Builders of small robots and handling machines need a 1 kW AC servo motor with a holding brake. It turns one axis, reports its absolute position after a power cut, and keeps a raised arm from falling when power goes. A drives brand sells it online in single cartons. Motors come back when the shaft arrives rusty, a connector is damaged or full of grit, or coolant gets in.

It is a premium product: cost matters, but less than a stopped machine. The maker is a small-motor works. It has no labour for hand winding, and special tools must pay back at 12,000 motors a year.

The motor bolts to existing machines and takes existing cables: an 18-10 four-contact power plug, and CMV1 plugs with two contacts for the brake and ten for the encoder.

| Need | Target or limit |
|---|---|
| Supply | 200 V three-phase; brake 24 V DC |
| Torque | 3.18 N m rated at 3000 rpm; 9.55 N m peak |
| Top speed | 6000 rpm |
| Brake | holds 6.6 N m; shaft moves 1° at most while held |
| Load at shaft tip | 323 N across, 284 N along, either way |
| Bearing life | 15,000 h at 3000 rpm under both loads |
| Mounting | 90 mm square; pilot 80 h7; four M6 on a 100 mm circle |
| Shaft end | 16 h6 × 30 mm, 5 mm keyway |
| Length behind mounting face | 230 mm |
| Connectors | above one side only, up to 105 mm from the shaft axis |
| Mass | 6.5 kg |
| Surroundings | 0 to 40 °C, no forced air; IP67 except at the shaft exit |

The designer's answer:

**What the loads ask**

The rating is 3.18 N m × 314 rad/s = 1000 W. The side load acts 46 mm ahead of the front bearing's middle, and the bearings are 158.5 mm apart. The front one therefore carries 323 × 204.5 / 158.5 = 417 N and the rear one 94 N. Peak torque passes through the shaft, the rotor's grip on it, the stator's grip in the frame, and the flange.

**Fitting a brake and an encoder into 230 mm**

I measure everything from the mounting face. The order is front bearing, motor, brake, rear bearing, encoder, ending at 209 mm.

The winding decides the length. A distributed winding would stand about 20 mm out of each end of the iron. Twelve coils, each round one tooth, stand out 6.8 mm. The distributed winding would add some 26 mm and reach 235 mm, over the limit. Single-tooth coils can also be wound by a needle machine, which removes the hand winding.

The brake could sit behind the rear bearing in a housing of its own. That adds a sealed joint and puts lining dust next to the encoder. I place it ahead of the bearing, inside one casting, with the magnet's back to the winding and the friction disc toward the open rear end.

**Making the torque**

The stator iron is 69 mm long with a 49 mm bore. The rated shear in the gap is 3.18 / (2π × 0.0245² × 0.069) = 12 kPa, moderate for a motor without a fan. Ten poles of 3 mm NdFeB arcs sit on the rotor under a 0.25 mm aramid band, which leaves a running gap of 0.75 mm.

At 5.6 A rated, the motor gives 3.18 / 5.6 = 0.57 N m per ampere, so 17 A should give 9.65 N m if the iron does not saturate. Power balance gives 1000 / (3 × 5.6) = 60 V per phase, or 103 V between lines. At 6000 rpm that doubles to 206 V, above the supply, so the amplifier must weaken the field there.

The stator is 138 interlocked sheets, shrunk 0.1 mm into an aluminium frame. Aluminium outgrows steel by about 0.001 mm per kelvin on this diameter, so a rise of some 100 K would use up the grip. A 4 mm pin in a notch then carries the torque: 9.55 / 0.0415 = 230 N, or 18 MPa in shear.

The rotor iron sees a nearly steady field, so it can be solid. Three sintered blocks are shrunk onto the C45 shaft, each turned 2° from the last. Twelve teeth and ten poles cog every 6°, and three steps of 2° spread over that period.

**Holding the arm**

Six springs of 77 N push the armature, the disc and a fixed plate together. Two faces with a mean radius of 27.4 mm hold 2 × 0.28 × 464 × 0.0274 = 7.1 N m at a friction of 0.28. A single face would need 928 N of spring, more than the 850 N I estimate for the magnet.

Three ground spacers set the 0.15 mm air gap and take the armature's torque. The disc slides on a square hub. The plays at the square, key and spacers add up to about 0.7° of shaft movement.

**Bearings and shaft**

A 6204 in front is fixed both ways. A 6202 behind floats against a 100 N wave washer, so the shaft can grow with heat. With the outward thrust added to the washer's force, the 6204's equivalent load is about 880 N. Its catalogue rating of 12.8 kN then gives about 17,000 h at 3000 rpm.

The shaft is weakest at the inner end of the output keyway. Counted there as a plain 13 mm round, it sees 323 × 27 / 216 = 40 MPa in bending.

**Castings where shapes are busy, extrusion where they repeat**

The frame's section does not change, so it is extruded 6063 with its grooves and tie-bolt holes already in it. A die-cast frame would need about 1° of draft, which over 89.5 mm is 1.6 mm a side against a 3 mm wall.

The flange, seal carrier, brake housing, rear bracket, encoder cover and connector housing are A380 die castings, since 12,000 a year should carry the dies. They need draft and even walls, with stock left only on machined faces. Four M4 × 100 bolts clamp flange, frame and brake housing together.

**Keeping water out and plugs in reach**

Six O-rings seal the housing joints, and three gaskets seal the receptacles. Sealing washers go under the screws that pass through the carrier and the bracket. The oil seal runs on 20 mm, at π × 0.02 × 100 = 6.3 m/s at top speed. Nitrile rubber stands some 10 m/s in oil but about half that on grease, and no oil reaches this lip. Unless the seal's maker confirms the speed, it must become fluorocarbon rubber.

All three receptacles are above one side. Set upright on the housing's pad, the power receptacle's solder cups would reach 9.7 mm down, where the brake leaves 8 mm. It gets a hood instead and points sideways, turned 30° to the rear. The hood has room for a bow in each lead, so the receptacle can be soldered outside. No cable crosses a moving joint.

**Knowing the angle**

A 40 mm reflective glass disc gives the absolute angle, and a small magnet turning with it lets the board count turns, on a battery in the amplifier. The disc's 0.02 mm play lets it sit 0.01 mm off centre, an error of 0.01 / 16.5 = 0.6 mrad. The board measures and stores what error there is on the first run.

**Building and servicing it**

1. The stator is wound and potted, then slid into the hot frame along its pin.
2. The rotor goes in with the front bearing and flange. It has only that bearing until the bracket is on, so a fixture on the output end must hold it against the magnets' pull.
3. The brake housing is bolted on and the brake is built up from the rear.
4. The rear bearing, bracket, connector housing, encoder and cover follow.
5. Film round the shaft and caps on the receptacles protect them in the carton. The film is open in front, so it needs a damp-storage test for rust.

For service, the friction disc lifts off over the rear bearing: its square hole is 36 mm across and the bearing 35 mm.

**Check against the brief**

- Supply: met, 200 V class winding; the brake draws 24² / 49 = 11.8 W.
- Rated torque: to be tested for heat. With two paths in parallel in each phase, each wire carries 2.8 A in 0.33 mm², or 8.4 A/mm², which is high without a fan.
- Peak torque: to be tested; 9.65 N m calculated, with little in hand.
- 6000 rpm: to be tested. It needs field weakening and an oil seal fit for 6.3 m/s on grease, and the 0.5 mm sheets see 500 Hz.
- Brake torque: to be tested; 7.1 N m new and 6.9 N m worn, if friction stays at 0.28 or more.
- Movement while held: met when new, 0.7°; wear at the square is to be tested.
- Shaft loads: met; 40 MPa in bending at the keyway, or about 56 MPa together with peak torque. Tripled for the keyway's notch, that is 168 MPa, under C45's fatigue strength of some 250 MPa.
- Bearing life: met by calculation for fatigue, 17,000 h; the grease's life at running heat has still to be worked out.
- Mounting and shaft end: met, with a 79.98 mm pilot, M6 holes on 100 mm, and a 15.994 × 30 mm end with a 5 mm keyway.
- Cable plugs: met, with matching receptacles.
- Length: met, 209 mm.
- Connectors: met, 95 mm from the axis with the cap on. The power receptacle overhangs the body sideways, but only above that one face.
- Mass: met, 5.9 kg.
- IP67 and 40 °C: to be tested.
- Position after a power cut: to be tested, and it depends on the amplifier's battery.
- Cost: not costed; the dies' payback must be reckoned before they are ordered.

Two weak spots remain. At a worn gap of 0.3 mm I estimate 487 N of magnet pull against 448 N of spring, so the disc must be changed by then. The wear limit must be set from the pull measured hot. The connector hood stands proud and will take the blow in a dropped carton, so it needs a drop test. The carton isn't in the model yet; it must hold the motor by flange and frame, with the hood clear of its walls.

design.py (build123d, millimetres) builds the pieces and their assembly, and ends with product, the parts list, where each made piece names the folder of its shop programs. Its other words: bodies: what moves as one, the first standing still; joins: how the copies of a body hold; joints: a tree, each at 0 in the pose drawn; after: joints that move first; stops: copies that meet at the end of a range; springs: their two ends; cables: drawn only; order: each copy with the way it comes from, and how far; show: about six seconds of the product at work; yearly: how many are made in a year; spec: the ratings, loads, sizes and flows of such a product; drives: what moves each axis; tools: tool points with their payload. Part 1 of 3:

FILE: design.py
"""1 kW AC servo motor with holding brake and absolute encoder, on a 90 mm flange.

Round pieces lie along their own z, with x up and y to the right. A station (..._AT) is a
distance behind the mounting face; angles run clockwise from the top, seen from the shaft.
"""

from math import cos, radians, sin, tan

from build123d import *


# ---------------------------------------------------------------- general
STOCK = 0.5  # on cast faces that are machined
DRAFT, CORE_DRAFT, DISH_DRAFT = 1, 3, 10  # of outer walls, cores and shallow recesses
SLOPE = 0.2  # draft of a short wall that is turned afterwards, as a width
CAST_FILLET, POCKET_FILLET, CORNER_ROUND = 0.6, 0.8, 3
FIT = 0.04  # off the diameter of a spigot
PLAY = 0.2  # off the diameter of what is only roughly centred
LEAD, BORE_LEAD = 0.4, 0.5  # lead-in chamfers
POINT = 20  # degrees of a drill's lip
GLAND, THIN_GLAND = (1.5, 2, 1.15), (1, 1.4, 0.75)  # an O-ring's cord, its groove's width, and the groove's depth under the bore
GASKET, GASKET_SET = 1, 0.8  # under the receptacles, free and squeezed
BOSS_FOR_M3, COLUMN_FOR_M3 = 6.5, 6  # free, and joined to a wall
LOCK_WASHER, WASHER, TOOTHED_WASHER = (7.6, 4.1, 0.9), (7, 3.2, 0.5), (6, 3.2, 0.4)  # DIN 127 M4, ISO 7089 M3, DIN 6798 M3
CLEAR = {2.5: 2.9, 3: 3.4, 4: 4.5, 6: 6.6}
PITCH = {2.2: 0.8, 2.5: 0.45, 3: 0.5, 4: 0.7}

# ---------------------------------------------------------------- front flange: IEC 60072 FF100, pilot 80 h7
SQUARE, CORNER_D = 90, 118
PILOT_D, PILOT_H = 80, 5
MOUNT_R = 50
EAR_T, FLANGE_T = 7.5, 10
RELIEF_R, RELIEF_W = 50.5, 13  # room for the M6 heads behind the ears
TIE_R, TIE_ANGLE = 47.3, -30
NOTCH_W, NOTCH_DEEP = 9.4, 6.5  # for the tie bolts' heads
FRONT_SPIGOT_D, FRONT_SPIGOT_L, FRONT_SPIGOT_BORE = 82, 5, 76
FRONT_GROOVE_AT = 11.3
FLANGE_WEB, FLANGE_RIB, FLANGE_HUB_D, FLANGE_POCKET_CORNER = 2.5, 2.5, 54, 1.4
FLANGE_CORES = (((41.3, 16), 3.8, 6.5), ((38.8, 23.8), 5.5, 6.5), ((41.3, -15), 3.8, 6.5))  # place, diameter and depth in the back

# ---------------------------------------------------------------- bearings, seal and carrier
FRONT_BEARING, FRONT_BEARING_AT = (20, 47, 14, 28.6), -1  # 6204: bore, outside, width, inner ring
REAR_BEARING, REAR_BEARING_AT = (15, 35, 11, 21.4), 159  # 6202
BALL_SHARE = 0.3  # a ball's diameter, of the difference between outside and bore
CARRIER_D = 65
CARRIER_T, CARRIER_GROOVE = 7, 4.5
BOSS_D, BOSS_H, BOSS_BLEND = 40, 4, 2
CARRIER_SCREW_R, CARRIER_SINK_D, CARRIER_SINK = 29, 6.8, 3.5
SEAL_WASHER = (6, 3.2, 0.5)  # under the screws of carrier and rear bracket
POCKET_R, POCKET_END, POCKET_DEEP, POCKET_CORNER, CARRIER_RIB = (20.4, 30.3), 31.5, 2.4, 1.7, 2.6  # at the top of the blend
SEAL_D, SEAL_W, SEAL_AT = 35, 6, -8.8  # ISO 6194 20 x 35 x 6
CARRIER_LIP_D, CARRIER_RELIEF_D, CARRIER_RELIEF = 31, 41, 0.6
RETAINER_D, RETAINER_BORE, RETAINER_T, RETAINER_GAP = 66, 41, 3, 0.15  # it springs across the gap and so grips the outer ring
WAVE_D, WAVE_BORE, WAVE_T, WAVE_GAP = 34.4, 28, 0.4, 1.2

# ---------------------------------------------------------------- frame
FRAME_L, FRAME_D, LAND_W = 89.5, 89, 54.6
FLUTES, FLUTE_W, FLUTE_FIRST, FLUTE_PITCH = 4, 2, 6.5, 4  # on each half of a land
LAND_EDGE, LAND_ROOT, FIN_EDGE = 0.8, 1.5, 0.35
EXTRUDED_BORE, SHOULDER_RELIEF = 80, (1, 0.3)  # what is left of it stops the stator; the undercut there, wide and deep

# ---------------------------------------------------------------- stator, 12 teeth
STACK_AT, SHEETS, SHEET_T = 25.5, 138, 0.5  # it ends 1.2 short of the brake housing's spigot
STATOR_D, STATOR_BORE, SHRINK = 83, 49, 0.1
LOCKS, LOCK_R, LOCK_D, LOCK_H = 6, 39.6, 1.6, 0.25  # half-sheared pegs that lock each sheet into the next
PIN_D, PIN_L, PIN_HOLE, PIN_AT = 4, 6, 3.97, 90  # it guides the stack in by its notch, and takes the torque when the frame is hot
TEETH, TOOTH_W, SLOT_FLOOR = 12, 7, 36
SHOE_W, SHOE_TIP, SHOE_ROOT = 10.4, 25.2, 26.3
PEG_R, PEG_D, PEG_L = 35.8, 2, 2.5
LINER_T = 0.25
SADDLE_T = 3  # saddle and liner stand this far out of the stack: the creepage from wire to iron
GUIDE_T, GUIDE_H, GUIDE_R, GUIDE_W = 1.2, 7.3, (25.9, 36.6), (7, 14)
COIL_R, COIL_END, COIL_GAP = (26.6, 35.7), 3.8, 0.9  # 45 turns, 44% copper; the winding needle runs between two coils
WIRE_D, WIRE_R, WIRE_UP = 0.65, (28, 33), 2.7  # start and finish of a coil
RING_D, RING_BORE, BOARD_T = 75, 50, 1.6  # connection board
PHASE_R, PHASE_ANGLES = 33, {"U": -15, "V": 15, "W": 45}  # the phase leads' pads
WIRE_HOLE, PHASE_HOLE = 1, 1.8
RESIN_D, RESIN_BORE, RESIN_OVER = 76.4, 49.2, (0.8, 1.4)  # over the front guides and over the board

# ---------------------------------------------------------------- shaft: end 16 h6 with a DIN 6885 keyway
TIP_AT, END_D, END_L = -40, 16, 30
KEY_W, KEYWAY_DEEP, KEYWAY_L, KEYWAY_FROM_TIP = 5, 3, 25, 2
KEY_TURN = -7
END_THREAD, TAIL_THREAD, CENTRE_DEEP = 15, 12, 4.5  # M4, in a 60 degree centre
COLLAR_D, CORE_SEAT_D, NECK_D, HUB_SEAT_D, TAIL_D, TAIL_END_AT = 27, 24, 23, 20, 10, 180
BEARING_PRESS, CORE_PRESS, END_SLIP, HUB_SLIP, TAIL_SLIP = 0.012, 0.02, 0.006, 0.02, 0.01  # on the diameter
CLIP_D, CLIP_T, CLIP_GROOVE_D, CLIP_GROOVE_W = 25.2, 1.2, 19, 1.3  # DIN 471 20 x 1.2
HUB_KEY_L, HUB_KEYWAY_DEEP = 10, 2.3
TAIL_KEY_W, TAIL_KEY_L, TAIL_KEYWAY_DEEP, TAIL_KEY_AT = 3, 6, 1.8, 175  # DIN 6885; it keeps the code disc's angle to the magnets

# ---------------------------------------------------------------- rotor, 10 poles
CORE_D, MAGNET_T, MAGNET_ARC, BAND_T = 41, 3, 31, 0.25
POLES, ROWS, SKEW, ROW_GAP, GLUE = 10, 3, 2, 0.1, 0.02  # one block of the core for each row
CORE_RIB = (1.7, 1)  # between two magnets, wide and high
STUD_R, STUD_D, STUD_H, STUD_PLAY = 16.2, 3, 1, 0.1  # two studs turn the next block on by the skew
BALANCE_D, BALANCE_T, BALANCE_BORE, BALANCE_RECESS = 46, 5, 23.96, (37, 1.3)  # the bore stays tight on a hot rotor; the recess clears the studs

# ---------------------------------------------------------------- brake housing and rear bracket
HOUSING_L, HOUSING_D, SHOULDER_L = 58, 105, 8.5
HOUSING_SPIGOT_L, HOUSING_GROOVE, HOUSING_BORE = 3.8, -2.6, 77
HOUSING_WALL, LOBE_ANGLES, LOBE_FLOOR, LOBE_CORNER = 4.1, (20, 70), 6.2, 1.8  # the corners are hollow; lands between them centre the bracket
TIE_BOSS_D, TIE_BOSS_H, TIE_PILOT = 8, 13.5, (2.8, 7.2)
LUG_R, LUG_W, LUG_STEP, YOKE_SLIP = (30.5, 52), 8, 3.5, 0.1  # three lugs carry the brake, and their steps centre it
PAD_H, PAD_Y, PAD_END_AT, SHELF_T, SHELF_ROOT = 46, (-12.6, 44.3), 147, 6, (37, 35.8)  # under the connector housing
PAD_FROM = 0.7  # the pad starts behind the frame's seat
PAD_CORE = ((30, 10), 4.4, 6.5)  # place, diameter and depth of a core in the thick corner under the hood
PAD_LEDGE = 0.4  # left round the brake receptacle's pad when the large one is milled
WINDOW, WINDOW_Y, WINDOW_AT = (15, 20, 4), 14.5, 116.5  # for the phase leads
GROMMET_T, GROMMET_LEDGE, GROMMET_GRIP = 3, 1, 0.2
GROMMET_HOLES = {"U": (0.3, -5.5), "V": (-4.7, -5.5), "W": (5, -5.5)}
EARTH_Y, EARTH_AT = 1.5, 119  # the pad is masked from the paint
BRAKE_PAD_H, BRAKE_PAD_Y, BRAKE_PAD_AT = 49, -15, 139
DISH, DISH_Y, DISH_AT, DISH_DEEP = (11, 15, 2), -19.5, 117.5, 2  # the recess ahead of the brake receptacle
BRACKET_T, BRACKET_SCREW_R, BRACKET_SEAL_IN = 8.5, 46, 1.8  # it seats metal to metal, round an O-ring this far inside its edge
BRACKET_SPIGOT_D, BRACKET_SPIGOT_BORE, BRACKET_SPIGOT_L = 81, 76.4, 3.5
BRACKET_HUB_D, BRACKET_HOLE, BRACKET_WALL, BRACKET_RIB = 43, 27, 4, 2.5
BRACKET_SPOKE, BRACKET_POCKET_CORNER = 6, 2
RIM_D, RIM_H, RIM_GROOVE = 64, 8, 1.6  # carries the encoder and its cover

# ---------------------------------------------------------------- brake: 24 V, 49 ohm, rated 6.6 N m
# 464 N of springs on two faces of mean radius 27.4 hold 7.1 N m at a friction of 0.28. Hot and at 21.6 V,
# the magnet pulls 850 N across the new gap, and still frees the disc when wear has doubled it.
YOKE_AT, YOKE_L, YOKE_D, YOKE_BORE = 112.5, 25.5, 76, 24.5  # it stands between the winding and the lining's dust
WELL_D, WELL_DEEP, COIL_SUNK, SLOT_ANGLE = (42, 57), 18, 0.5, -34  # the coil's ends leave toward a hollow corner
BRAKE_R, SPRING_R, SPRINGS, SPRING_ANGLE, SPRING_POCKET = 34.5, 33.25, 6, -15, 6.5
SPRING_D, SPRING_WIRE, SPRING_COILS, SPRING_FREE = 6, 1.2, 11, 22.6  # 77 N each
AIR_GAP, ARMATURE_T, ARMATURE_CORNER = 0.15, 5.8, 1.5
DISC_D, DISC_T, DISC_RELIEF, DISC_STOCK = 61, 4.5, 0.3, 0.3  # only its rim rubs
PLATE_T, PLATE_BORE = 3.8, 48
SPACER_D, SPACER_PLAY, DISC_PLAY = 6.5, 0.1, 0.08  # with the key's, these plays give 0.7 degrees of backlash
HUB_SQUARE, HUB_CORNER, HUB_L, HUB_CLEAR = 36, 6, 11.5, 0.7  # the disc comes off over the rear bearing
HUB_ROUND = 6.5  # the hub's own corners stay as sintered, clear of the disc's; only its ground flats bear
COIL_HEADER, COIL_PLUG, COIL_HEADER_R = (4.5, 5.9, 6), (4.5, 5.8, 6.85), 39  # 2 poles
COIL_PINS, COIL_PLUG_SUNK = (0.6, 3), 1  # the header's pins, across and long; the plug ends below the poles

# ---------------------------------------------------------------- encoder
LENGTH = 209
COVER_D, COVER_WALL, COVER_EDGE = 70, 2.5, 4
COVER_SCREW_R, COVER_SCREW_ANGLE, COVER_EAR_W, COVER_EAR_T = 45, 57, 8.4, 5.5
NOSE_H, NOSE_W, NOSE_EDGE, NOSE_STOCK, NOSE_END_AT, ENCODER_SOCKET_AT = 39, 26.5, 1, 1, 204, 191
BASE_D, BASE_T, BASE_BORE, BASE_SCREW_R, BASE_PILOT = 58, 2.5, 22.5, 24.8, 2  # its pilot enters a bore cut in line with the bearing's
POST_R, POST_ANGLE, POST_D, POST_PILOT, POST_CORE, POST_GRIP = 24.5, 35, 5, 1.75, 3, 7
DOWEL_ANGLES, DOWEL_D, DOWEL_POST_D = (75, 200), 2, 3.2  # two moulded dowels locate the board
TRACK_R, READ_ANGLE, READ_GAP, CHIP_T = 16.5, 90, 1.8, 0.9  # the reading chip faces the disc's tracks
CODE_D, CODE_BORE, CODE_T, CODE_AT, CODE_PLAY = 40, 14, 1, 185.5, 0.02  # its bore is ground true to the tracks
SPOOL_AT, SPOOL_D, SPOOL_FLANGE_D, SPOOL_FLANGE_T, SPOOL_WEB, SPOOL_SINK_D = 171.5, 18, 24, 1.5, 2.5, 7.5
COUNTER_MAGNET = (13, 8, 1.2)
SENSOR_D, SENSOR_HOLE = 55, 2.4  # encoder board
HEADER, PLUG, HEADER_X = (5, 16, 6.6), (4.5, 13.8, 6.85), -16  # JST PH, 6 pins
HEADER_FLOOR, HEADER_KEY, PLUG_LIP, PLUG_PITCH = 1.75, 2.4, 0.9, 2  # of both plugs
LOOP_AT, LOOP_PITCH = 204, 1.2  # the leads' slack, for plugging in under the lifted cover
LOOP = ((-11, -1, 0), (-5, 5, 90), (-5, 16, 90), (2, 23, 0), (9, 16, -90), (9, 6, -90), (15, 0, 0))  # x, y and heading

# ---------------------------------------------------------------- connector housing: x right, y rearward, z up
BOX_Y, BOX_AT, BOX_TURN = 16.2, 116, 30
HOOD_BACK, HOOD_FACE, HOOD_W, HOOD_H = -21.7, 19.5, 36.6, 47.5
CREASE_H, SLANT, HOOD_EDGE = 21.5, 22, 3.5
HOOD_WALL, ROOM_CORNER, COLUMN = 3, 2, (10.5, 10.5)  # two columns take the receptacle's screws
HOOD_CORE = ((-5.2, -18.5), 5.8, 30)  # place, diameter and depth, in the corner over the frame
FOOT_T, FOOT_CORNER = 4.8, 1.5  # the milled sole lies bare on the milled pad, which earths the hood
FOOT = [(-28.5, -15.7), (28.5, -15.7), (28.5, 15.7), (9, 27.5), (-28.5, 0)]
REAR_EAR, REAR_EAR_W = (7.7, 27.2), 12  # the middle of its end, along and across the hood
FOOT_SCREWS = [(-25, -11.7), (25, -11.7), (25, 11.7), (-4.7, 23.5)]  # the rear two
POWER_H = 30
POWER_HOLE, POWER_HOLE_DEEP = 27, 13

# ---------------------------------------------------------------- receptacles and packing
# flange, its thickness, hole pitch, screw, barrel, its length, rear shell, its length
POWER_SHELL = (34.9, 3.2, 27, 3, 28.6, 19, 25.4, 7)  # MIL-DTL-5015 shell size 18
SMALL_SHELL = (24, 2.4, 18, 2.5, 17.4, 8.2, 14, 4)
SMALL_HOLE, CUP_L, BARREL_WALL = 15, 3.5, 1.5
POWER_CAP, SMALL_CAP, CAP_T = (31.4, 38, 15), (19, 22.5, 7.5), 1  # body, rim and height; the lid's thickness
TERMINAL_T, TERMINAL_L, TERMINAL_D, TERMINAL_EYE = 0.8, 10, 3.4, (8, 4.3)  # on the earth lead
POWER_LEAD, BRAKE_LEAD, SIGNAL_LEAD = 2.1, 1.1, 0.9  # over the insulation
LABEL, LABEL_T, LABEL_AT = (40, 28, 2), 0.2, 133  # rating plate
FILM_T, FILM_FROM, FILM_L, FILM_TIGHT, FILM_MOUTH_D = 0.2, -10.5, 53.5, 23, 18
FILM_LAP = (-30, 50)  # where its end lies over its start, and how far round
RUBBER_T, RUBBER_LOOPS = 1.3, ((-25.2, 15), (-29, -4))  # station and lean

# ---------------------------------------------------------------- worked out
AXIS_H = SQUARE / 2
STACK_L = SHEETS * SHEET_T
STACK_END = STACK_AT + STACK_L
HOUSING_AT = FLANGE_T + FRAME_L
BRACKET_AT = HOUSING_AT + HOUSING_L
COVER_AT = BRACKET_AT + BRACKET_T
COVER_L = LENGTH - COVER_AT
FLOOR_AT = COVER_AT + RIM_H
SENSOR_AT = CODE_AT + CODE_T + READ_GAP + CHIP_T
RECESS_AT = CARRIER_T - PILOT_H
CARRIER_HEAD_AT = CARRIER_SINK - PILOT_H - SEAL_WASHER[2]
RETAINER_AT = FRONT_BEARING_AT + FRONT_BEARING[2]
RING_AT = STACK_END + GUIDE_H
RESIN_END = RING_AT + BOARD_T + RESIN_OVER[1]
WAVE_AT = REAR_BEARING_AT + REAR_BEARING[2]
POLES_AT = YOKE_AT + YOKE_L
ARMATURE_AT = POLES_AT + AIR_GAP
DISC_AT = ARMATURE_AT + ARMATURE_T
PLATE_AT = DISC_AT + DISC_T
SPACER_L = PLATE_AT - POLES_AT
HUB_AT = DISC_AT + HUB_CLEAR
SPRING_L = WELL_DEEP + AIR_GAP
COIL_HEADER_AT = POLES_AT - COIL_PLUG_SUNK - COIL_PLUG[2] - HEADER_FLOOR
ROW_L = STACK_L / ROWS
CLIP_GROOVES = (FRONT_BEARING_AT - CLIP_GROOVE_W, HUB_AT + HUB_L)
KEYWAYS = {  # middle, length, width, and the floor's distance from the axis
    "output": (TIP_AT + KEYWAY_FROM_TIP + KEYWAY_L / 2, KEYWAY_L, KEY_W, END_D / 2 - KEYWAY_DEEP),
    "brake hub": (HUB_AT + HUB_L / 2, HUB_KEY_L, KEY_W, HUB_SEAT_D / 2 - KEYWAY_DEEP),
    "encoder hub": (TAIL_KEY_AT, TAIL_KEY_L, TAIL_KEY_W, TAIL_D / 2 - TAIL_KEYWAY_DEEP)}
KEYWAY_W, SPOOL_SLOT_W = (width + 0.02 for width in (KEY_W, TAIL_KEY_W))  # in the hubs
SPOOL_SLOT_R, SPOOL_SLOT_L = KEYWAYS["encoder hub"][3] + TAIL_KEY_W, TAIL_KEY_AT + TAIL_KEY_L / 2 + LEAD - SPOOL_AT

# thread and drill depth of the tapped holes; the tap runs 2.5 pitches or more past the screw's tip
BLIND = {2.5: (6.1, 6.8), 3: (6.2, 7), 4: (9.5, 11)}
END_HOLES = ((END_THREAD, END_THREAD + 3), (TAIL_THREAD, TAIL_THREAD + 3))
TIE_HOLE, RECEPTACLE_HOLE, BRACKET_SCREW_HOLE = (9, 10.5), (7.2, 8.2), (8, 9)


def polar(r, angle):
    return r * cos(radians(angle)), r * sin(radians(angle))


def circle_of(r, count, first=0):
    return [polar(r, first + k * 360 / count) for k in range(count)]


def square_of(pitch, x=0, y=0):
    return [(x + i * pitch / 2, y + j * pitch / 2) for i, j in ((1, 1), (-1, 1), (-1, -1), (1, -1))]


def lean(height, angle=DRAFT):
    return height * tan(radians(angle))


REAR_LESS = 2 * lean(HOUSING_L - SHOULDER_L)  # what the housing loses by its draft
MOUNT_HOLES = circle_of(MOUNT_R, 4, 45)
TIE_HOLES = circle_of(TIE_R, 4, TIE_ANGLE)
CARRIER_HOLES = circle_of(CARRIER_SCREW_R, 4, 45)
BRACKET_HOLES = circle_of(BRACKET_SCREW_R, 4, 45)
COVER_HOLES = circle_of(COVER_SCREW_R, 4, COVER_SCREW_ANGLE)
SPACER_HOLES = circle_of(BRAKE_R, 3, 60)
SPRING_HOLES = circle_of(SPRING_R, SPRINGS, SPRING_ANGLE)
BASE_HOLES = circle_of(BASE_SCREW_R, 3)
POSTS = circle_of(POST_R, 3, POST_ANGLE)
DOWELS = [polar(POST_R, angle) for angle in DOWEL_ANGLES]
LOCK_PEGS = circle_of(LOCK_R, LOCKS, 360 / TEETH)
PHASE_PADS = {phase: polar(PHASE_R, angle) for phase, angle in PHASE_ANGLES.items()}
PAD_HOLES = [(PAD_H, BOX_Y + x, BOX_AT + y - HOUSING_AT) for x, y in FOOT_SCREWS]
BRAKE_PAD = (BRAKE_PAD_Y, BRAKE_PAD_AT - HOUSING_AT)
TOP_THREADS = (("earth screw hole", 4, [(PAD_H, EARTH_Y, EARTH_AT - HOUSING_AT)], BLIND[4]),
               ("connector housing holes over the bore", 3, PAD_HOLES[::3], BLIND[3]),
               ("connector housing holes in the shelf", 3, PAD_HOLES[1:3], RECEPTACLE_HOLE),
               ("brake receptacle holes", 2.5, [(BRAKE_PAD_H, *point) for point in square_of(SMALL_SHELL[2], *BRAKE_PAD)], BLIND[2.5]))
PAD = Plane((PAD_H, BOX_Y, BOX_AT - HOUSING_AT), x_dir=(0, 1, 0), z_dir=(1, 0, 0)).location
PIN_SEAT = (-SQUARE / 2, 0, PIN_AT - FLANGE_T)
NOSE_PAD = (0, ENCODER_SOCKET_AT - COVER_AT)
HOOD = Rot(0, 0, BOX_TURN)
HOOD_SEAT = HOOD * Plane.YZ.offset(HOOD_FACE).location * Pos(0, POWER_H)


# ================================================================ turned contours, as (radius, z)
def spigot(d, tip, root, rim):
    """From the tip's chamfer along the spigot and out over its shoulder."""
    r, way = (d - FIT) / 2, 1 if root > tip else -1
    return [(r - LEAD, tip), (r, tip + way * LEAD), (r, root), (rim, root)]


def seat(d, mouth, floor, inner, lead=LEAD):
    """From the mouth's chamfer along the bore and in over its floor."""
    return [(d / 2 + lead, mouth), (d / 2, mouth + (lead if floor > mouth else -lead)), (d / 2, floor), (inner, floor)]


FLANGE_PILOT = spigot(PILOT_D + FIT / 2, -PILOT_H, 0, CORNER_D / 2 + 1)
FLANGE_RECESS = seat(CARRIER_D, -PILOT_H, RECESS_AT, FRONT_BEARING[1] / 2 + LEAD)
FLANGE_SPIGOT = spigot(FRONT_SPIGOT_D, FLANGE_T + FRONT_SPIGOT_L, FLANGE_T, CORNER_D / 2 + 1)
FLANGE_HUB = seat(FRONT_SPIGOT_BORE, FLANGE_T + FRONT_SPIGOT_L, RETAINER_AT - RETAINER_GAP, FRONT_BEARING[1] / 2 + LEAD)
FLANGE_BORE = [(FRONT_BEARING[1] / 2, RETAINER_AT - RETAINER_GAP - LEAD), (FRONT_BEARING[1] / 2, RECESS_AT + LEAD)]

CARRIER_SEAL = seat(SEAL_D, -BOSS_H, SEAL_AT + SEAL_W + PILOT_H, CARRIER_LIP_D / 2, BORE_LEAD)
CARRIER_STEP = FRONT_BEARING_AT + PILOT_H
CARRIER_BACK = [*seat(FRONT_BEARING[1] + FIT, CARRIER_T, CARRIER_STEP, CARRIER_RELIEF_D / 2),
                *((d / 2, CARRIER_STEP - CARRIER_RELIEF) for d in (CARRIER_RELIEF_D, CARRIER_LIP_D))]
CARRIER_RIM = spigot(CARRIER_D - PLAY + FIT, CARRIER_T, -STOCK, 0)[:3]

FRAME_REAR = seat(STATOR_D, FRAME_L, STACK_AT - FLANGE_T, EXTRUDED_BORE / 2)
FRAME_FRONT = seat(FRONT_SPIGOT_D, 0, FRONT_SPIGOT_L + 1, EXTRUDED_BORE / 2)
FRAME_RELIEF = (STATOR_D / 2, STATOR_D / 2 + SHOULDER_RELIEF[1], STACK_AT - FLANGE_T, STACK_AT - FLANGE_T + SHOULDER_RELIEF[0])

LUG_TOP = YOKE_AT - HOUSING_AT
HOUSING_SPIGOT = spigot(STATOR_D, -HOUSING_SPIGOT_L, 0, Vector(PAD_H, SQUARE / 2).length + 1)
YOKE_SEAT = seat(YOKE_D + YOKE_SLIP, LUG_TOP + LUG_STEP, LUG_TOP, LUG_R[0] - 1)
HOUSING_SEAT = seat(BRACKET_SPIGOT_D, HOUSING_L, HOUSING_L - BRACKET_SPIGOT_L - 1, YOKE_SEAT[0][0])

BRACKET_TOP = BRACKET_T + RIM_H
BRACKET_SPIGOT = spigot(BRACKET_SPIGOT_D, -BRACKET_SPIGOT_L, 0, HOUSING_D / 2 + 1)
BRACKET_SEAT = seat(REAR_BEARING[1], 0, WAVE_AT + WAVE_GAP - BRACKET_AT, BRACKET_HOLE / 2)
BRACKET_RIM = spigot(RIM_D, BRACKET_TOP, BRACKET_T, HOUSING_D / 2 + 1)
BRACKET_MOUTH = [(BRACKET_HOLE / 2 + LEAD, BRACKET_TOP), (BRACKET_HOLE / 2, BRACKET_TOP - LEAD)]

BALANCE_SEAT = [(BALANCE_RECESS[0] / 2, 0), (BALANCE_RECESS[0] / 2, BALANCE_RECESS[1]),
                *seat(BALANCE_BORE, BALANCE_RECESS[1], BALANCE_T - BORE_LEAD, 0)[:3], (BALANCE_BORE / 2 + BORE_LEAD, BALANCE_T)]

BASE_SPIGOT = spigot(BRACKET_HOLE, -BASE_PILOT, 0, 0)
COVER_SEAT = seat(RIM_D, 0, RIM_H + 0.5, RIM_D / 2 - 1)

SPOOL_SEAT = CODE_AT - SPOOL_AT
SPOOL_L = SPOOL_SEAT + CODE_T
SPOOL_BORE = seat(TAIL_D, 0, TAIL_END_AT - SPOOL_AT, CLEAR[4] / 2)
SPOOL_NECK = [(SPOOL_D / 2 - LEAD, 0), (SPOOL_D / 2, LEAD), (SPOOL_D / 2, SPOOL_SEAT - SPOOL_FLANGE_T), (SPOOL_FLANGE_D / 2, SPOOL_SEAT - SPOOL_FLANGE_T)]
SPOOL_TABLE = [(SPOOL_FLANGE_D / 2, SPOOL_SEAT), *spigot(CODE_BORE - CODE_PLAY + FIT, SPOOL_L, SPOOL_SEAT, 0)[2::-1]]
SPOOL_SINK = TAIL_END_AT + SPOOL_WEB - SPOOL_AT

SHAFT_STEPS = [  # diameter, and the station where it ends
    (END_D - END_SLIP, TIP_AT + END_L), (FRONT_BEARING[0] + BEARING_PRESS, RETAINER_AT), (COLLAR_D, STACK_AT - BALANCE_T),
    (CORE_SEAT_D + CORE_PRESS, STACK_END + BALANCE_T + 1), (NECK_D, HUB_AT), (HUB_SEAT_D - HUB_SLIP, REAR_BEARING_AT),
    (REAR_BEARING[0] + BEARING_PRESS, WAVE_AT + 1), (TAIL_D - TAIL_SLIP, TAIL_END_AT)]


def stepped(steps, start):
    """The contour of a stepped shaft, with a chamfer on each outside corner; a low step is all chamfer."""
    points, sizes = [], [0, *(d for d, _ in steps), 0]
    for before, (d, end), after in zip(sizes, steps, sizes[2:]):
        first, last = (rise if rise < 1.5 * LEAD else LEAD for rise in (max(d - other, 0) / 2 for other in (before, after)))
        points += [(d / 2 - first, start), (d / 2, start + first), (d / 2, end - last), (d / 2 - last, end)]
        start = end
    return list(dict.fromkeys((round(r, 4), round(z, 4)) for r, z in points))


# ================================================================ sketches that several pieces share
def outline(points, plane=Plane.XZ, corner=0):
    with BuildSketch(plane) as sketch:
        with BuildLine():
            Polyline(*points, close=True)
        make_face()
        if corner:
            fillet(sketch.vertices(), corner)
    return sketch.sketch


def band(r0, r1, z0, z1):
    return outline([(r0, z0), (r1, z0), (r1, z1), (r0, z1)])


def gland(d, z, sizes=GLAND):
    """An O-ring's groove for the bore d: its root, the bore's radius, and its two flanks."""
    _, width, deep = sizes
    return d / 2 - deep, d / 2, z, z + width


def groove(d, z, sizes=GLAND):
    root, bore, *flanks = gland(d, z, sizes)
    return band(root, bore + 1, *flanks)


def drilled(d, depth, tapped=0, thread=0):
    """Half the section of a blind hole under z = 0, with its thread and the drill's point."""
    mouth = [(tapped / 2, 0), (tapped / 2, -thread), (d / 2, -thread)] if tapped else [(d / 2, 0)]
    return outline([(0, 0), *mouth, (d / 2, -depth), (0, -depth - lean(d / 2, POINT))])


def tapped_hole(d, depths=None):
    thread, depth = depths or BLIND[d]
    with BuildPart() as hole:
        revolve(drilled(d - PITCH[d], depth, d, thread), Axis.Z)
    return hole.part


def cored_pocket(radii, angles, ribs, z, depth, corner, taper=CORE_DRAFT, boss=None, square=0):
    """A drafted pocket between two radii and two ribs, from its mouth at z; it leaves room for a boss, and stays inside a square."""
    with BuildPart() as pocket:
        with BuildSketch(Plane.XY.offset(z)) as mouth:
            Polygon((0, 0), *(polar(2 * radii[1], a) for a in angles), align=None)
            Circle(radii[1], mode=Mode.INTERSECT)
            Circle(radii[0], mode=Mode.SUBTRACT)
            for angle, rib in zip(angles, ribs):
                if rib:
                    Rectangle(4 * radii[1], rib, rotation=angle, mode=Mode.SUBTRACT)
            if boss:
                with Locations(boss[0]):
                    Circle(boss[1] / 2, mode=Mode.SUBTRACT)
            if square:
                Rectangle(square, square, mode=Mode.INTERSECT)
            fillet(mouth.vertices(), corner)
        extrude(amount=abs(depth), dir=(0, 0, depth / abs(depth)), taper=taper)
        fillet(pocket.faces().sort_by(Axis.Z)[-1 if depth > 0 else 0].edges(), POCKET_FILLET)
    return pocket.part


def core_pins(points, d, z, depth, taper=CORE_DRAFT):
    with BuildPart() as pins:
        with BuildSketch(Plane.XY.offset(z)):
            with Locations(*points):
                Circle(d / 2)
        extrude(amount=depth, taper=taper)
    return pins.part


def octagon(square, d, z):
    with BuildSketch(Plane.XY.offset(z)) as sketch:
        Rectangle(square, square)
        Circle(d / 2, mode=Mode.INTERSECT)
        fillet(sketch.vertices(), CORNER_ROUND)
    return sketch.sketch


def face_groove(track):
    """An O-ring's groove under z = 0, along the edge of that sketch."""
    _, width, deep = GLAND
    with BuildPart() as channel:
        with BuildSketch():
            offset(track.face(), width / 2)
            offset(track.face(), -width / 2, mode=Mode.SUBTRACT)
        extrude(amount=-deep)
    return channel.part


def rings_at(part, *corners):
    """The circular edges at these (radius, z)."""
    return [edge for edge in part.edges().filter_by(GeomType.CIRCLE) if any(abs(edge.radius - r) + abs(edge.arc_center.Z - z) < 0.01 for r, z in corners)]


def tube(d, bore, length):
    with BuildPart() as part:
        with BuildSketch():
            Circle(d / 2)
            Circle(bore / 2, mode=Mode.SUBTRACT)
        extrude(amount=length)
    return part.part


# ================================================================ housings
def front_flange_casting():
    pilot, spigot_r, bore = PILOT_D / 2 + STOCK, FRONT_SPIGOT_D / 2 + STOCK, FRONT_BEARING[1] / 2 - STOCK
    back, hub, top = FLANGE_T + STOCK, RETAINER_AT - RETAINER_GAP + STOCK, FLANGE_T + FRONT_SPIGOT_L + STOCK
    recess, floor, inside = CARRIER_D / 2 - STOCK, RECESS_AT - STOCK, FRONT_SPIGOT_BORE / 2 - STOCK
    with BuildPart() as casting:
        plate = octagon(SQUARE, CORNER_D, NOTCH_DEEP)
        extrude(plate, amount=-NOTCH_DEEP - STOCK, taper=1.5 * DRAFT)
        extrude(plate, amount=back - NOTCH_DEEP, taper=1.5 * DRAFT)
        # pilot, spigot and bearing hub
        revolve(outline([(0, -PILOT_H), (pilot - SLOPE, -PILOT_H), (pilot, -STOCK), (pilot, back), (spigot_r, back), (spigot_r - SLOPE, top), (0, top)]),
                Axis.Z)
        revolve(outline([(0, -PILOT_H), (recess + SLOPE, -PILOT_H), (recess - SLOPE, floor), (bore + SLOPE, floor), (bore - SLOPE, NOTCH_DEEP),
                         (bore + SLOPE, hub), (inside, hub), (inside + SLOPE, top), (0, top)]), Axis.Z, mode=Mode.SUBTRACT)
        fillet(rings_at(casting, (pilot, -STOCK), (spigot_r, back), (recess - SLOPE, floor)), CAST_FILLET)
        # pockets between eight ribs, and cores in the thick rim
        with PolarLocations(0, 4):
            for angles in ((0, 45), (45, 90)):
                add(cored_pocket((FLANGE_HUB_D / 2, inside), angles, (FLANGE_RIB, FLANGE_RIB), hub, RECESS_AT + FLANGE_WEB - hub,
                                 FLANGE_POCKET_CORNER, 2 * DRAFT, (CARRIER_HOLES[0], BOSS_FOR_M3)), mode=Mode.SUBTRACT)
            for point, d, depth in FLANGE_CORES:
                add(core_pins([point], d, back, -depth), mode=Mode.SUBTRACT)
        # notches for the tie bolts, reliefs behind the ears
        tie_x, tie_y = TIE_HOLES[0]
        with BuildSketch(Plane.XY.offset(NOTCH_DEEP)):
            with PolarLocations(0, 4):
                SlotCenterPoint((tie_x + NOTCH_W, tie_y), (tie_x, tie_y), NOTCH_W)
        extrude(amount=-NOTCH_DEEP - STOCK, taper=-CORE_DRAFT, mode=Mode.SUBTRACT)
        with BuildSketch(Plane.XY.offset(EAR_T)):
            with PolarLocations(0, 4, 45):
                SlotCenterPoint((RELIEF_R + RELIEF_W, 0), (RELIEF_R, 0), RELIEF_W)
        extrude(amount=back - EAR_T, taper=-DISH_DRAFT, mode=Mode.SUBTRACT)
    return casting.part


def make_front_flange():
    with BuildPart() as flange:
        add(front_flange_casting())
        revolve(outline([*FLANGE_PILOT, *FLANGE_SPIGOT[::-1], *FLANGE_HUB, *FLANGE_BORE, *FLANGE_RECESS[::-1]]), Axis.Z, mode=Mode.INTERSECT)
        revolve(groove(FRONT_SPIGOT_D, FRONT_GROOVE_AT), Axis.Z, mode=Mode.SUBTRACT)
        for holes, screw in ((MOUNT_HOLES, 6), (TIE_HOLES, 4), (CARRIER_HOLES, 3)):
            with Locations(*holes):
                Hole(CLEAR[screw] / 2)
    return flange.part


def seal_carrier_casting():
    rim, boss, front, back = (CARRIER_D - PLAY) / 2 + STOCK, BOSS_D / 2, -BOSS_H - STOCK, CARRIER_T + STOCK
    bore, lip, recess = (d / 2 - STOCK for d in (SEAL_D, CARRIER_LIP_D, FRONT_BEARING[1]))
    seal_floor, recess_floor = CARRIER_SEAL[2][1] - STOCK, CARRIER_STEP + STOCK
    with BuildPart() as casting:
        revolve(outline([(bore + SLOPE, front), (boss, front), (boss + SLOPE, 0), (rim - SLOPE, 0), (rim, CARRIER_SINK), (rim - SLOPE, back),
                         (recess, back), (recess - SLOPE, recess_floor), (lip + SLOPE / 2, recess_floor), (lip, CARRIER_SINK),
                         (lip + SLOPE / 2, seal_floor), (bore - SLOPE, seal_floor)]), Axis.Z)
        fillet(rings_at(casting, (recess - SLOPE, recess_floor), (bore - SLOPE, seal_floor)), CAST_FILLET)
        fillet(rings_at(casting, (boss + SLOPE, 0)), BOSS_BLEND)  # the ribs sweep up into the boss
        for angles, ribs in (((0, POCKET_END), (CARRIER_RIB, 0)), ((-POCKET_END, 0), (0, CARRIER_RIB))):
            with PolarLocations(0, 4):
                add(cored_pocket(POCKET_R, angles, ribs, -BOSS_BLEND, BOSS_BLEND + POCKET_DEEP, POCKET_CORNER, 8 * DRAFT), mode=Mode.SUBTRACT)
        with BuildSketch(Plane.XY.offset(CARRIER_SINK)):  # notches for the screws' heads
            with PolarLocations(0, 4, 45):
                SlotCenterPoint((CARRIER_SCREW_R + CARRIER_SINK_D, 0), (CARRIER_SCREW_R, 0), CARRIER_SINK_D)
        extrude(amount=-CARRIER_SINK, taper=-2 * CORE_DRAFT, mode=Mode.SUBTRACT)
    return casting.part


def make_seal_carrier():
    with BuildPart() as carrier:
        add(seal_carrier_casting())
        revolve(outline([*CARRIER_RIM, (CARRIER_D / 2, -BOSS_H), *CARRIER_SEAL, *CARRIER_BACK[::-1]]), Axis.Z, mode=Mode.INTERSECT)
        revolve(groove(CARRIER_D, CARRIER_GROOVE, THIN_GLAND), Axis.Z, mode=Mode.SUBTRACT)
        with Locations(*CARRIER_HOLES):
            Hole(CLEAR[3] / 2)
    return carrier.part


def frame_section():
    def between_flutes(vertex):
        return min(abs(vertex.X), abs(vertex.Y)) < FLUTE_FIRST + FLUTES * FLUTE_PITCH

    with BuildSketch() as section:
        with PolarLocations(0, 2, 0, 180):
            RectangleRounded(SQUARE, LAND_W, LAND_EDGE)
        with PolarLocations(0, 4):
            with Locations(*[(SQUARE / 2, side * (FLUTE_FIRST + k * FLUTE_PITCH)) for k in range(FLUTES) for side in (1, -1)]):
                Rectangle(SQUARE / 4, FLUTE_W, mode=Mode.SUBTRACT)
        Circle(FRAME_D / 2)
        fillet(section.vertices().filter_by(between_flutes), FIN_EDGE)
        fillet([v for v in section.vertices() if Vector(v).length < FRAME_D / 2 + 0.01 and not between_flutes(v)], LAND_ROOT)
        Circle(EXTRUDED_BORE / 2, mode=Mode.SUBTRACT)
        with Locations(*TIE_HOLES):
            Circle(CLEAR[4] / 2, mode=Mode.SUBTRACT)
    return section.sketch


def make_frame():
    with BuildPart() as frame:
        extrude(frame_section(), amount=FRAME_L)
        for contour in (FRAME_REAR, FRAME_FRONT):
            revolve(outline([(0, contour[0][1]), *contour[:3], (0, contour[2][1])]), Axis.Z, mode=Mode.SUBTRACT)
        revolve(band(0, *FRAME_RELIEF[1:]), Axis.Z, mode=Mode.SUBTRACT)
        with Locations(Pos(PIN_SEAT) * Rot(0, -90, 0)):
            Hole(PIN_HOLE / 2, PIN_L)
    return frame.part


def brake_lugs():
    inner, outer = LUG_R
    step, top = YOKE_D / 2 - STOCK, LUG_TOP + LUG_STEP
    with BuildPart() as lugs:
        with BuildSketch(Plane.XY.offset(LOBE_FLOOR)):
            with PolarLocations(inner, 3, 60):
                RectangleRounded(outer - inner, LUG_W, CORNER_ROUND, align=(Align.MIN, Align.CENTER))
        extrude(amount=top - LOBE_FLOOR, taper=CORE_DRAFT)
        revolve(outline([(0, LUG_TOP + STOCK), (step, LUG_TOP + STOCK), (step + SLOPE, top), (0, top)]), Axis.Z, mode=Mode.SUBTRACT)
    return lugs.part


def housing_room():
    """Behind the corners' floor."""
    back = HOUSING_L + STOCK
    with BuildPart() as room:
        with PolarLocations(0, 4):
            add(cored_pocket((HOUSING_BORE / 3, HOUSING_D / 2 - HOUSING_WALL), LOBE_ANGLES, (0, 0), back, LOBE_FLOOR - back,
                             LOBE_CORNER, DRAFT, (BRACKET_HOLES[0], COLUMN_FOR_M3), SQUARE - 2 * HOUSING_WALL))
        add(core_pins(TIE_HOLES, TIE_BOSS_D, TIE_BOSS_H, LOBE_FLOOR - TIE_BOSS_H, -CORE_DRAFT), mode=Mode.SUBTRACT)
        revolve(outline([(0, LOBE_FLOOR), (HOUSING_BORE / 2, LOBE_FLOOR), (HOUSING_BORE / 2 + lean(back - LOBE_FLOOR), back), (0, back)]), Axis.Z)
        add(brake_lugs(), mode=Mode.SUBTRACT)
    return room.part


def window_plan(wider=0.0):
    width, length, corner = WINDOW
    with BuildSketch() as plan:
        RectangleRounded(width + 2 * wider, length + 2 * wider, corner + wider)
    return plan.sketch


def housing_windows():
    """What the top slide forms: the ways of the phase leads and of the brake leads, and a core."""
    mouth = Plane((PAD_H + STOCK, WINDOW_Y, WINDOW_AT - HOUSING_AT), x_dir=(0, 1, 0), z_dir=(1, 0, 0))
    with BuildPart() as windows:
        with BuildSketch(mouth):  # the grommet's seat
            add(window_plan(GROMMET_LEDGE))
        extrude(amount=-GROMMET_T - STOCK, taper=CORE_DRAFT)
        fillet(windows.faces().sort_by(Axis.X)[0].edges(), CAST_FILLET)
        with BuildSketch(mouth):
            add(window_plan())
        with BuildSketch(Plane.YZ.offset(BRAKE_PAD_H)):
            with Locations(BRAKE_PAD):
                Circle(SMALL_HOLE / 2 + SLOPE)
        extrude(amount=-HOUSING_BORE / 4, taper=CORE_DRAFT)
        point, d, depth = PAD_CORE
        with Locations(Plane.YZ):
            add(core_pins([point], d, PAD_H + STOCK, -depth))
    return windows.part


def brake_housing_casting():
    half, rear, front = SQUARE / 2, HOUSING_L + STOCK - SHOULDER_L, -SHOULDER_L - STOCK
    parting, pad_end = Plane.XY.offset(SHOULDER_L), PAD_END_AT - HOUSING_AT
    tip, spigot_r = -HOUSING_SPIGOT_L - STOCK, STATOR_D / 2 + STOCK
    shelf, (web, root) = PAD_H - SHELF_T, SHELF_ROOT
    with BuildPart() as casting:
        # the corners slope down to the frame's channels; the lands run on
        extrude(octagon(SQUARE, HOUSING_D, SHOULDER_L), amount=front, taper=DRAFT)
        revolve(outline([(0, -STOCK), (FRAME_D / 2, -STOCK), (HOUSING_D / 2, SHOULDER_L - STOCK), (HOUSING_D / 2, SHOULDER_L), (0, SHOULDER_L)]),
                Axis.Z, mode=Mode.INTERSECT)
        with BuildSketch(parting):
            with PolarLocations(0, 2, 0, 180):
                RectangleRounded(SQUARE, LAND_W, LAND_EDGE)
        extrude(amount=front, taper=DRAFT)
        extrude(octagon(SQUARE, HOUSING_D, SHOULDER_L), amount=rear, taper=DRAFT)
        revolve(outline([(0, tip), (spigot_r - SLOPE, tip), (spigot_r, -STOCK), (0, -STOCK)]), Axis.Z)
        fillet(rings_at(casting, (spigot_r, -STOCK)), CAST_FILLET)
        # a wall and a shelf at the upper right corner carry the connector housing
        extrude(outline([(0, 0), (half, 0), (half, half), (0, half)], parting), amount=STOCK - SHOULDER_L, taper=DRAFT)
        extrude(outline([(web, 0), (half, 0), (half, half), (shelf, half), (shelf, root), (web, root)], parting),
                amount=pad_end + SLOPE - SHOULDER_L, dir=(0, 0, 1), taper=DRAFT)
        # pads for the connector housing and the brake receptacle
        with BuildSketch(Plane.YZ.offset(half - 1)):
            with Locations((PAD_Y[0], PAD_FROM)):
                Rectangle(PAD_Y[1] - PAD_Y[0], pad_end - PAD_FROM, align=Align.MIN)
        extrude(amount=PAD_H + STOCK - half + 1, taper=CORE_DRAFT)
        with BuildSketch(Plane.YZ.offset(BRAKE_PAD_H)):
            with Locations(BRAKE_PAD):
                RectangleRounded(SMALL_SHELL[0], SMALL_SHELL[0], CORNER_ROUND)
        extrude(amount=half - DISH_DEEP - BRAKE_PAD_H, taper=-2 * DRAFT)
        with BuildSketch(Plane.YZ.offset(half - DISH_DEEP)):
            with Locations((DISH_Y, DISH_AT - HOUSING_AT)):
                RectangleRounded(*DISH)
        extrude(amount=DISH_DEEP, taper=-DISH_DRAFT, mode=Mode.SUBTRACT)
        add(housing_room(), mode=Mode.SUBTRACT)
        revolve(outline([(0, tip), (HOUSING_BORE / 2 + SLOPE, tip), (HOUSING_BORE / 2, LOBE_FLOOR), (0, LOBE_FLOOR)]), Axis.Z, mode=Mode.SUBTRACT)
        add(housing_windows(), mode=Mode.SUBTRACT)
        add(core_pins(TIE_HOLES, TIE_PILOT[0], -STOCK, TIE_PILOT[1], DRAFT), mode=Mode.SUBTRACT)
    return casting.part


def make_brake_housing():
    with BuildPart() as housing:
        add(brake_housing_casting())
        revolve(outline([*HOUSING_SPIGOT, (HOUSING_SPIGOT[-1][0], HOUSING_L), *HOUSING_SEAT, *YOKE_SEAT, (YOKE_SEAT[-1][0], -HOUSING_SPIGOT_L)]),
                Axis.Z, mode=Mode.INTERSECT)
        revolve(groove(STATOR_D, HOUSING_GROOVE), Axis.Z, mode=Mode.SUBTRACT)
        # the large pad is milled flat, and grooved for the hood's O-ring
        with BuildSketch(Plane.YZ.offset(PAD_H)):
            Rectangle(SQUARE, HOUSING_L, align=(Align.CENTER, Align.MIN))
            with Locations(BRAKE_PAD):
                RectangleRounded(*[SMALL_SHELL[0] + 2 * PAD_LEDGE] * 2, CORNER_ROUND + PAD_LEDGE, mode=Mode.SUBTRACT)
        extrude(amount=2 * STOCK, mode=Mode.SUBTRACT)
        with Locations(PAD):
            add(face_groove(hood_track()), mode=Mode.SUBTRACT)
        with Locations(*SPACER_HOLES):
            Cylinder(3 / 2, LUG_TOP, align=(Align.CENTER, Align.CENTER, Align.MIN), mode=Mode.SUBTRACT)
        with Locations(*[Pos(x, y) * Rot(180, 0, 0) for x, y in TIE_HOLES]):
            add(tapped_hole(4, TIE_HOLE), mode=Mode.SUBTRACT)
        with Locations(*[(x, y, HOUSING_L) for x, y in BRACKET_HOLES]):
            add(tapped_hole(3, BRACKET_SCREW_HOLE), mode=Mode.SUBTRACT)
        for _, screw, holes, depths in TOP_THREADS:
            with Locations(*[Pos(hole) * Rot(0, 90, 0) for hole in holes]):
                add(tapped_hole(screw, depths), mode=Mode.SUBTRACT)
    return housing.part


def rear_bracket_casting():
    front, back, top = -BRACKET_SPIGOT_L - STOCK, BRACKET_T + STOCK, BRACKET_TOP + STOCK
    spigot_r, inside, hub, rim = BRACKET_SPIGOT_D / 2 + STOCK, BRACKET_SPIGOT_BORE / 2, BRACKET_HUB_D / 2, RIM_D / 2 + STOCK
    bore, hole = (d / 2 - STOCK for d in (REAR_BEARING[1], BRACKET_HOLE))
    ledge, dish = BRACKET_SEAT[-1][1] - STOCK, BRACKET_T - BRACKET_WALL
    with BuildPart() as casting:
        extrude(octagon(SQUARE - REAR_LESS, HOUSING_D - REAR_LESS, -STOCK), amount=back + STOCK, taper=2 * DRAFT)
        revolve(outline([(0, front), (spigot_r - SLOPE, front), (spigot_r + SLOPE, -STOCK), (rim + SLOPE, back), (rim - SLOPE, top), (0, top)]), Axis.Z)
        # a dish round the bearing's hub
        revolve(outline([(0, front), (inside, front), (inside - 3 * SLOPE, dish), (hub - SLOPE, dish), (hub - 3 * SLOPE, 0), (bore + SLOPE, 0),
                         (bore - 2 * SLOPE, ledge), (hole, ledge), (hole + SLOPE, top), (0, top)]), Axis.Z, mode=Mode.SUBTRACT)
        fillet(rings_at(casting, (spigot_r + SLOPE, -STOCK), (rim + SLOPE, back), (bore - 2 * SLOPE, ledge), (inside - 3 * SLOPE, dish),
                        (hub - SLOPE, dish)), CAST_FILLET)
        # pockets between three ribs and three spokes, which take the encoder's screws
        with PolarLocations(0, 3):
            for angles, ribs in (((0, 60), (BRACKET_SPOKE, BRACKET_RIB)), ((60, 120), (BRACKET_RIB, BRACKET_SPOKE))):
                add(cored_pocket((hub + STOCK, rim - BRACKET_WALL), angles, ribs, dish, RIM_H, BRACKET_POCKET_CORNER), mode=Mode.SUBTRACT)
    return casting.part


def bracket_track():
    return octagon(*(size - REAR_LESS - 2 * BRACKET_SEAL_IN for size in (SQUARE, HOUSING_D)), 0)


def make_rear_bracket():
    with BuildPart() as bracket:
        add(rear_bracket_casting())
        revolve(outline([*BRACKET_SPIGOT, *BRACKET_RIM[::-1], *BRACKET_MOUTH, *BRACKET_SEAT[::-1], (BRACKET_SEAT[0][0], -BRACKET_SPIGOT_L)]),
                Axis.Z, mode=Mode.INTERSECT)
        revolve(groove(RIM_D, BRACKET_T + RIM_GROOVE), Axis.Z, mode=Mode.SUBTRACT)
        add(face_groove(bracket_track()), rotation=(180, 0, 0), mode=Mode.SUBTRACT)
        with Locations(*BRACKET_HOLES):
            Hole(CLEAR[3] / 2)
        with Locations(*[(x, y, BRACKET_T) for x, y in COVER_HOLES]):
            add(tapped_hole(3), mode=Mode.SUBTRACT)
        with Locations(*[(x, y, BRACKET_TOP) for x, y in BASE_HOLES]):
            add(tapped_hole(3, RECEPTACLE_HOLE), mode=Mode.SUBTRACT)
    return bracket.part

def cover_room():
    with BuildPart() as room:
        with BuildSketch(Plane((0, 0, -STOCK), x_dir=(-1, 0, 0))):
            Circle(RIM_D / 2 - STOCK + SLOPE)
        extrude(amount=COVER_L + STOCK - COVER_WALL, taper=1.5 * DRAFT)
        fillet(room.faces().sort_by(Axis.Z)[-1].edges(), COVER_EDGE / 2)
    return room.part


def nose_core():
    with BuildPart() as core:
        with BuildSketch(Plane.YZ.offset(NOSE_H + NOSE_STOCK)):
            with Locations(NOSE_PAD):
                Circle(SMALL_HOLE / 2 - SLOPE)
        extrude(amount=-NOSE_H / 3, taper=CORE_DRAFT)
    return core.part


def encoder_cover_casting():
    mouth = Plane.XY.offset(-STOCK)
    with BuildPart() as casting:
        with BuildSketch(mouth):
            Circle(COVER_D / 2)
        extrude(amount=COVER_L + STOCK, taper=DRAFT)
        fillet(casting.faces().sort_by(Axis.Z)[-1].edges(), COVER_EDGE)
        with BuildSketch(mouth):  # the nose carries the receptacle
            RectangleRounded(NOSE_H + NOSE_STOCK, NOSE_W, NOSE_EDGE, align=(Align.MIN, Align.CENTER))
        extrude(amount=NOSE_END_AT - COVER_AT + STOCK, taper=DRAFT)
        with BuildSketch(mouth):
            with PolarLocations(0, 2, COVER_SCREW_ANGLE, 180):
                SlotCenterToCenter(2 * COVER_SCREW_R, COVER_EAR_W)
        extrude(amount=COVER_EAR_T + STOCK, taper=CORE_DRAFT)
        add(cover_room(), mode=Mode.SUBTRACT)
        add(nose_core(), mode=Mode.SUBTRACT)
    return casting.part


def make_encoder_cover():
    with BuildPart() as cover:
        add(encoder_cover_casting())
        revolve(outline([(0, -1), (COVER_D, -1), (COVER_D, 0), *COVER_SEAT, (0, COVER_SEAT[-1][1])]), Axis.Z, mode=Mode.SUBTRACT)
        with BuildSketch(Plane.YZ.offset(NOSE_H)):
            Rectangle(NOSE_W + 1, COVER_L, align=(Align.CENTER, Align.MIN))
        extrude(amount=NOSE_STOCK, mode=Mode.SUBTRACT)
        with Locations(*COVER_HOLES):
            Hole(CLEAR[3] / 2)
        with Locations(Plane.YZ.offset(NOSE_H)):
            with Locations(NOSE_PAD):
                Hole(SMALL_HOLE / 2, NOSE_H / 2)
            with Locations(*square_of(SMALL_SHELL[2], *NOSE_PAD)):
                add(tapped_hole(2.5), mode=Mode.SUBTRACT)
    return cover.part


def hood_plan(wall, corner, columns=False, z=0.0):
    """What lies a wall inside the hood's outline, as far as it stands on the pad."""
    back, face, side, (column_l, column_w) = HOOD_BACK + wall, HOOD_FACE - wall, HOOD_W / 2 - wall, COLUMN
    step = HOOD_FACE - column_l
    right = [(step, side), (step, column_w), (face, column_w)] if columns else [(face, side)]
    nose = [*((x, -y) for x, y in right), *reversed(right)]
    with BuildSketch(Plane.XY.offset(z)) as plan:
        Polygon((back, -side), *nose, (back, side), rotation=BOX_TURN, align=None)
        with Locations((0, HOUSING_AT - BOX_AT + PAD_FROM + STOCK + wall)):
            Rectangle(SQUARE, SQUARE, align=(Align.CENTER, Align.MAX), mode=Mode.SUBTRACT)
        fillet(plan.vertices(), corner)
    return plan.sketch


def hood_track():
    """The O-ring runs under the middle of the hood's wall."""
    return hood_plan(HOOD_WALL / 2, ROOM_CORNER + HOOD_WALL / 2)


def hood_room():
    slant = Plane((HOOD_BACK + lean(CREASE_H), 0, CREASE_H), z_dir=(-cos(radians(SLANT)), 0, sin(radians(SLANT))))
    with BuildPart() as room:
        extrude(hood_plan(HOOD_WALL, ROOM_CORNER, True, -STOCK), amount=HOOD_H + STOCK - HOOD_WALL, taper=DRAFT)
        split(bisect_by=Plane(HOOD * slant.offset(-HOOD_WALL).location), keep=Keep.BOTTOM)
        fillet(room.faces().sort_by(Axis.Z)[-1].edges(), CAST_FILLET)
    return room.part


def hood():
    crease, half, top_half = HOOD_BACK + lean(CREASE_H), HOOD_W / 2, HOOD_W / 2 - lean(HOOD_H + STOCK)
    side = outline([(HOOD_BACK, -STOCK), (HOOD_FACE, -STOCK), (HOOD_FACE, HOOD_H), (crease + lean(HOOD_H - CREASE_H, SLANT), HOOD_H),
                    (crease, CREASE_H)])
    end = outline([(-half, -STOCK), (half, -STOCK), (top_half, HOOD_H), (-top_half, HOOD_H)], Plane.YZ)
    with BuildPart() as body:
        extrude(side, amount=HOOD_W, both=True)
        extrude(end, amount=HOOD_W, both=True, mode=Mode.INTERSECT)
        # every edge is rounded but the sole's, the seat's and the crease
        fillet([e for e in body.edges() if e.center().Z > FOOT_T and e.center().X < HOOD_FACE - 1 and abs(e.center().Z - CREASE_H) > 1], HOOD_EDGE)
    return body.part


def connector_housing_casting():
    sole = Plane.XY.offset(-STOCK)
    with BuildPart() as casting:
        add(hood(), rotation=(0, 0, BOX_TURN))
        extrude(outline(FOOT, sole, FOOT_CORNER), amount=FOOT_T + STOCK, taper=2 * DRAFT)
        with BuildSketch(sole):
            with Locations(HOOD * Pos(*REAR_EAR)):
                RectangleRounded(REAR_EAR_W, REAR_EAR_W, FOOT_CORNER, align=(Align.CENTER, Align.MAX))
        extrude(amount=FOOT_T + STOCK, taper=2 * DRAFT)
        add(hood_room(), mode=Mode.SUBTRACT)
        with BuildSketch(sole):
            with Locations(*FOOT_SCREWS):
                Circle(CLEAR[3] / 2)
        extrude(amount=FOOT_T + STOCK, taper=-CORE_DRAFT, mode=Mode.SUBTRACT)
        add(power_bore(), mode=Mode.SUBTRACT)
        point, d, depth = HOOD_CORE
        add(core_pins([point], d, -STOCK, depth, 2 * DRAFT), mode=Mode.SUBTRACT)
    return casting.part


def power_bore():
    with BuildPart() as bore:
        with BuildSketch(HOOD_SEAT):
            Circle(POWER_HOLE / 2)
        extrude(amount=-POWER_HOLE_DEEP, taper=CORE_DRAFT)
    return bore.part


def make_connector_housing():
    with BuildPart() as housing:
        add(connector_housing_casting())
        split(bisect_by=Plane.XY)  # the sole is milled flat
        with Locations(HOOD_SEAT), Locations(*square_of(POWER_SHELL[2])):
            add(tapped_hole(3, RECEPTACLE_HOLE), mode=Mode.SUBTRACT)
    return housing.part


def make_lead_grommet():
    with BuildPart() as grommet:
        with BuildSketch():
            add(window_plan(GROMMET_LEDGE + GROMMET_GRIP))
            with Locations(*GROMMET_HOLES.values()):
                Circle(POWER_LEAD / 2, mode=Mode.SUBTRACT)
        extrude(amount=GROMMET_T)
    return grommet.part


def make_rating_plate():
    with BuildPart() as plate:
        with BuildSketch():
            RectangleRounded(*LABEL)
        extrude(amount=LABEL_T)
    return plate.part


def make_bearing_retainer():
    with BuildPart() as retainer:
        add(tube(RETAINER_D, RETAINER_BORE, RETAINER_T))
        with Locations(*CARRIER_HOLES):
            Hole(3 / 2)
    return retainer.part


# ================================================================ stator
def slot_plan(inset=0.0):
    """The slot between the tooth at 0 and the next one, less an even lining."""
    half = 180 / TEETH
    floor, flank = SLOT_FLOOR - inset, TOOTH_W / 2 + inset
    side = [(floor, flank), (SHOE_ROOT + inset, flank), (SHOE_TIP + inset, SHOE_W / 2 + inset / 2)]
    if not inset:
        side += [(STATOR_BORE / 2 - 2, SHOE_W / 2 - 0.5)]
    c, s = polar(1, 2 * half)
    return [(floor, lean(floor, half)), *side, *((x * c + y * s, x * s - y * c) for x, y in reversed(side))]


def pin_notch():
    floor, rim, half = PIN_L + PLAY - SQUARE / 2, -STATOR_D / 2 - PLAY, (PIN_D + FIT) / 2
    return [(floor, half), (rim, half), (rim, -half), (floor, -half)]


def make_lamination():
    with BuildPart() as lamination:
        with BuildSketch():
            Circle((STATOR_D + SHRINK) / 2)
            Circle(STATOR_BORE / 2, mode=Mode.SUBTRACT)
            with PolarLocations(0, TEETH):
                add(outline(slot_plan(), Plane.XY), mode=Mode.SUBTRACT)
            with PolarLocations(PEG_R, TEETH):
                Circle(PEG_D / 2, mode=Mode.SUBTRACT)
            add(outline(pin_notch(), Plane.XY), mode=Mode.SUBTRACT)
        extrude(amount=SHEET_T)
        for z, mode in ((SHEET_T, Mode.ADD), (0, Mode.SUBTRACT)):  # a peg behind, a pit in front
            with Locations(*[(x, y, z) for x, y in LOCK_PEGS]):
                Cylinder(LOCK_D / 2, LOCK_H, align=(Align.CENTER, Align.CENTER, Align.MIN), mode=mode)
    return lamination.part


def make_slot_liner():
    outer, inner = slot_plan(), slot_plan(LINER_T)
    with BuildPart() as liner:
        extrude(outline([*outer[3::-1], *outer[:-4:-1], *inner[4:], *inner[:4]], Plane.XY), amount=STACK_L + 2 * SADDLE_T, dir=(0, 0, 1))
    return liner.part
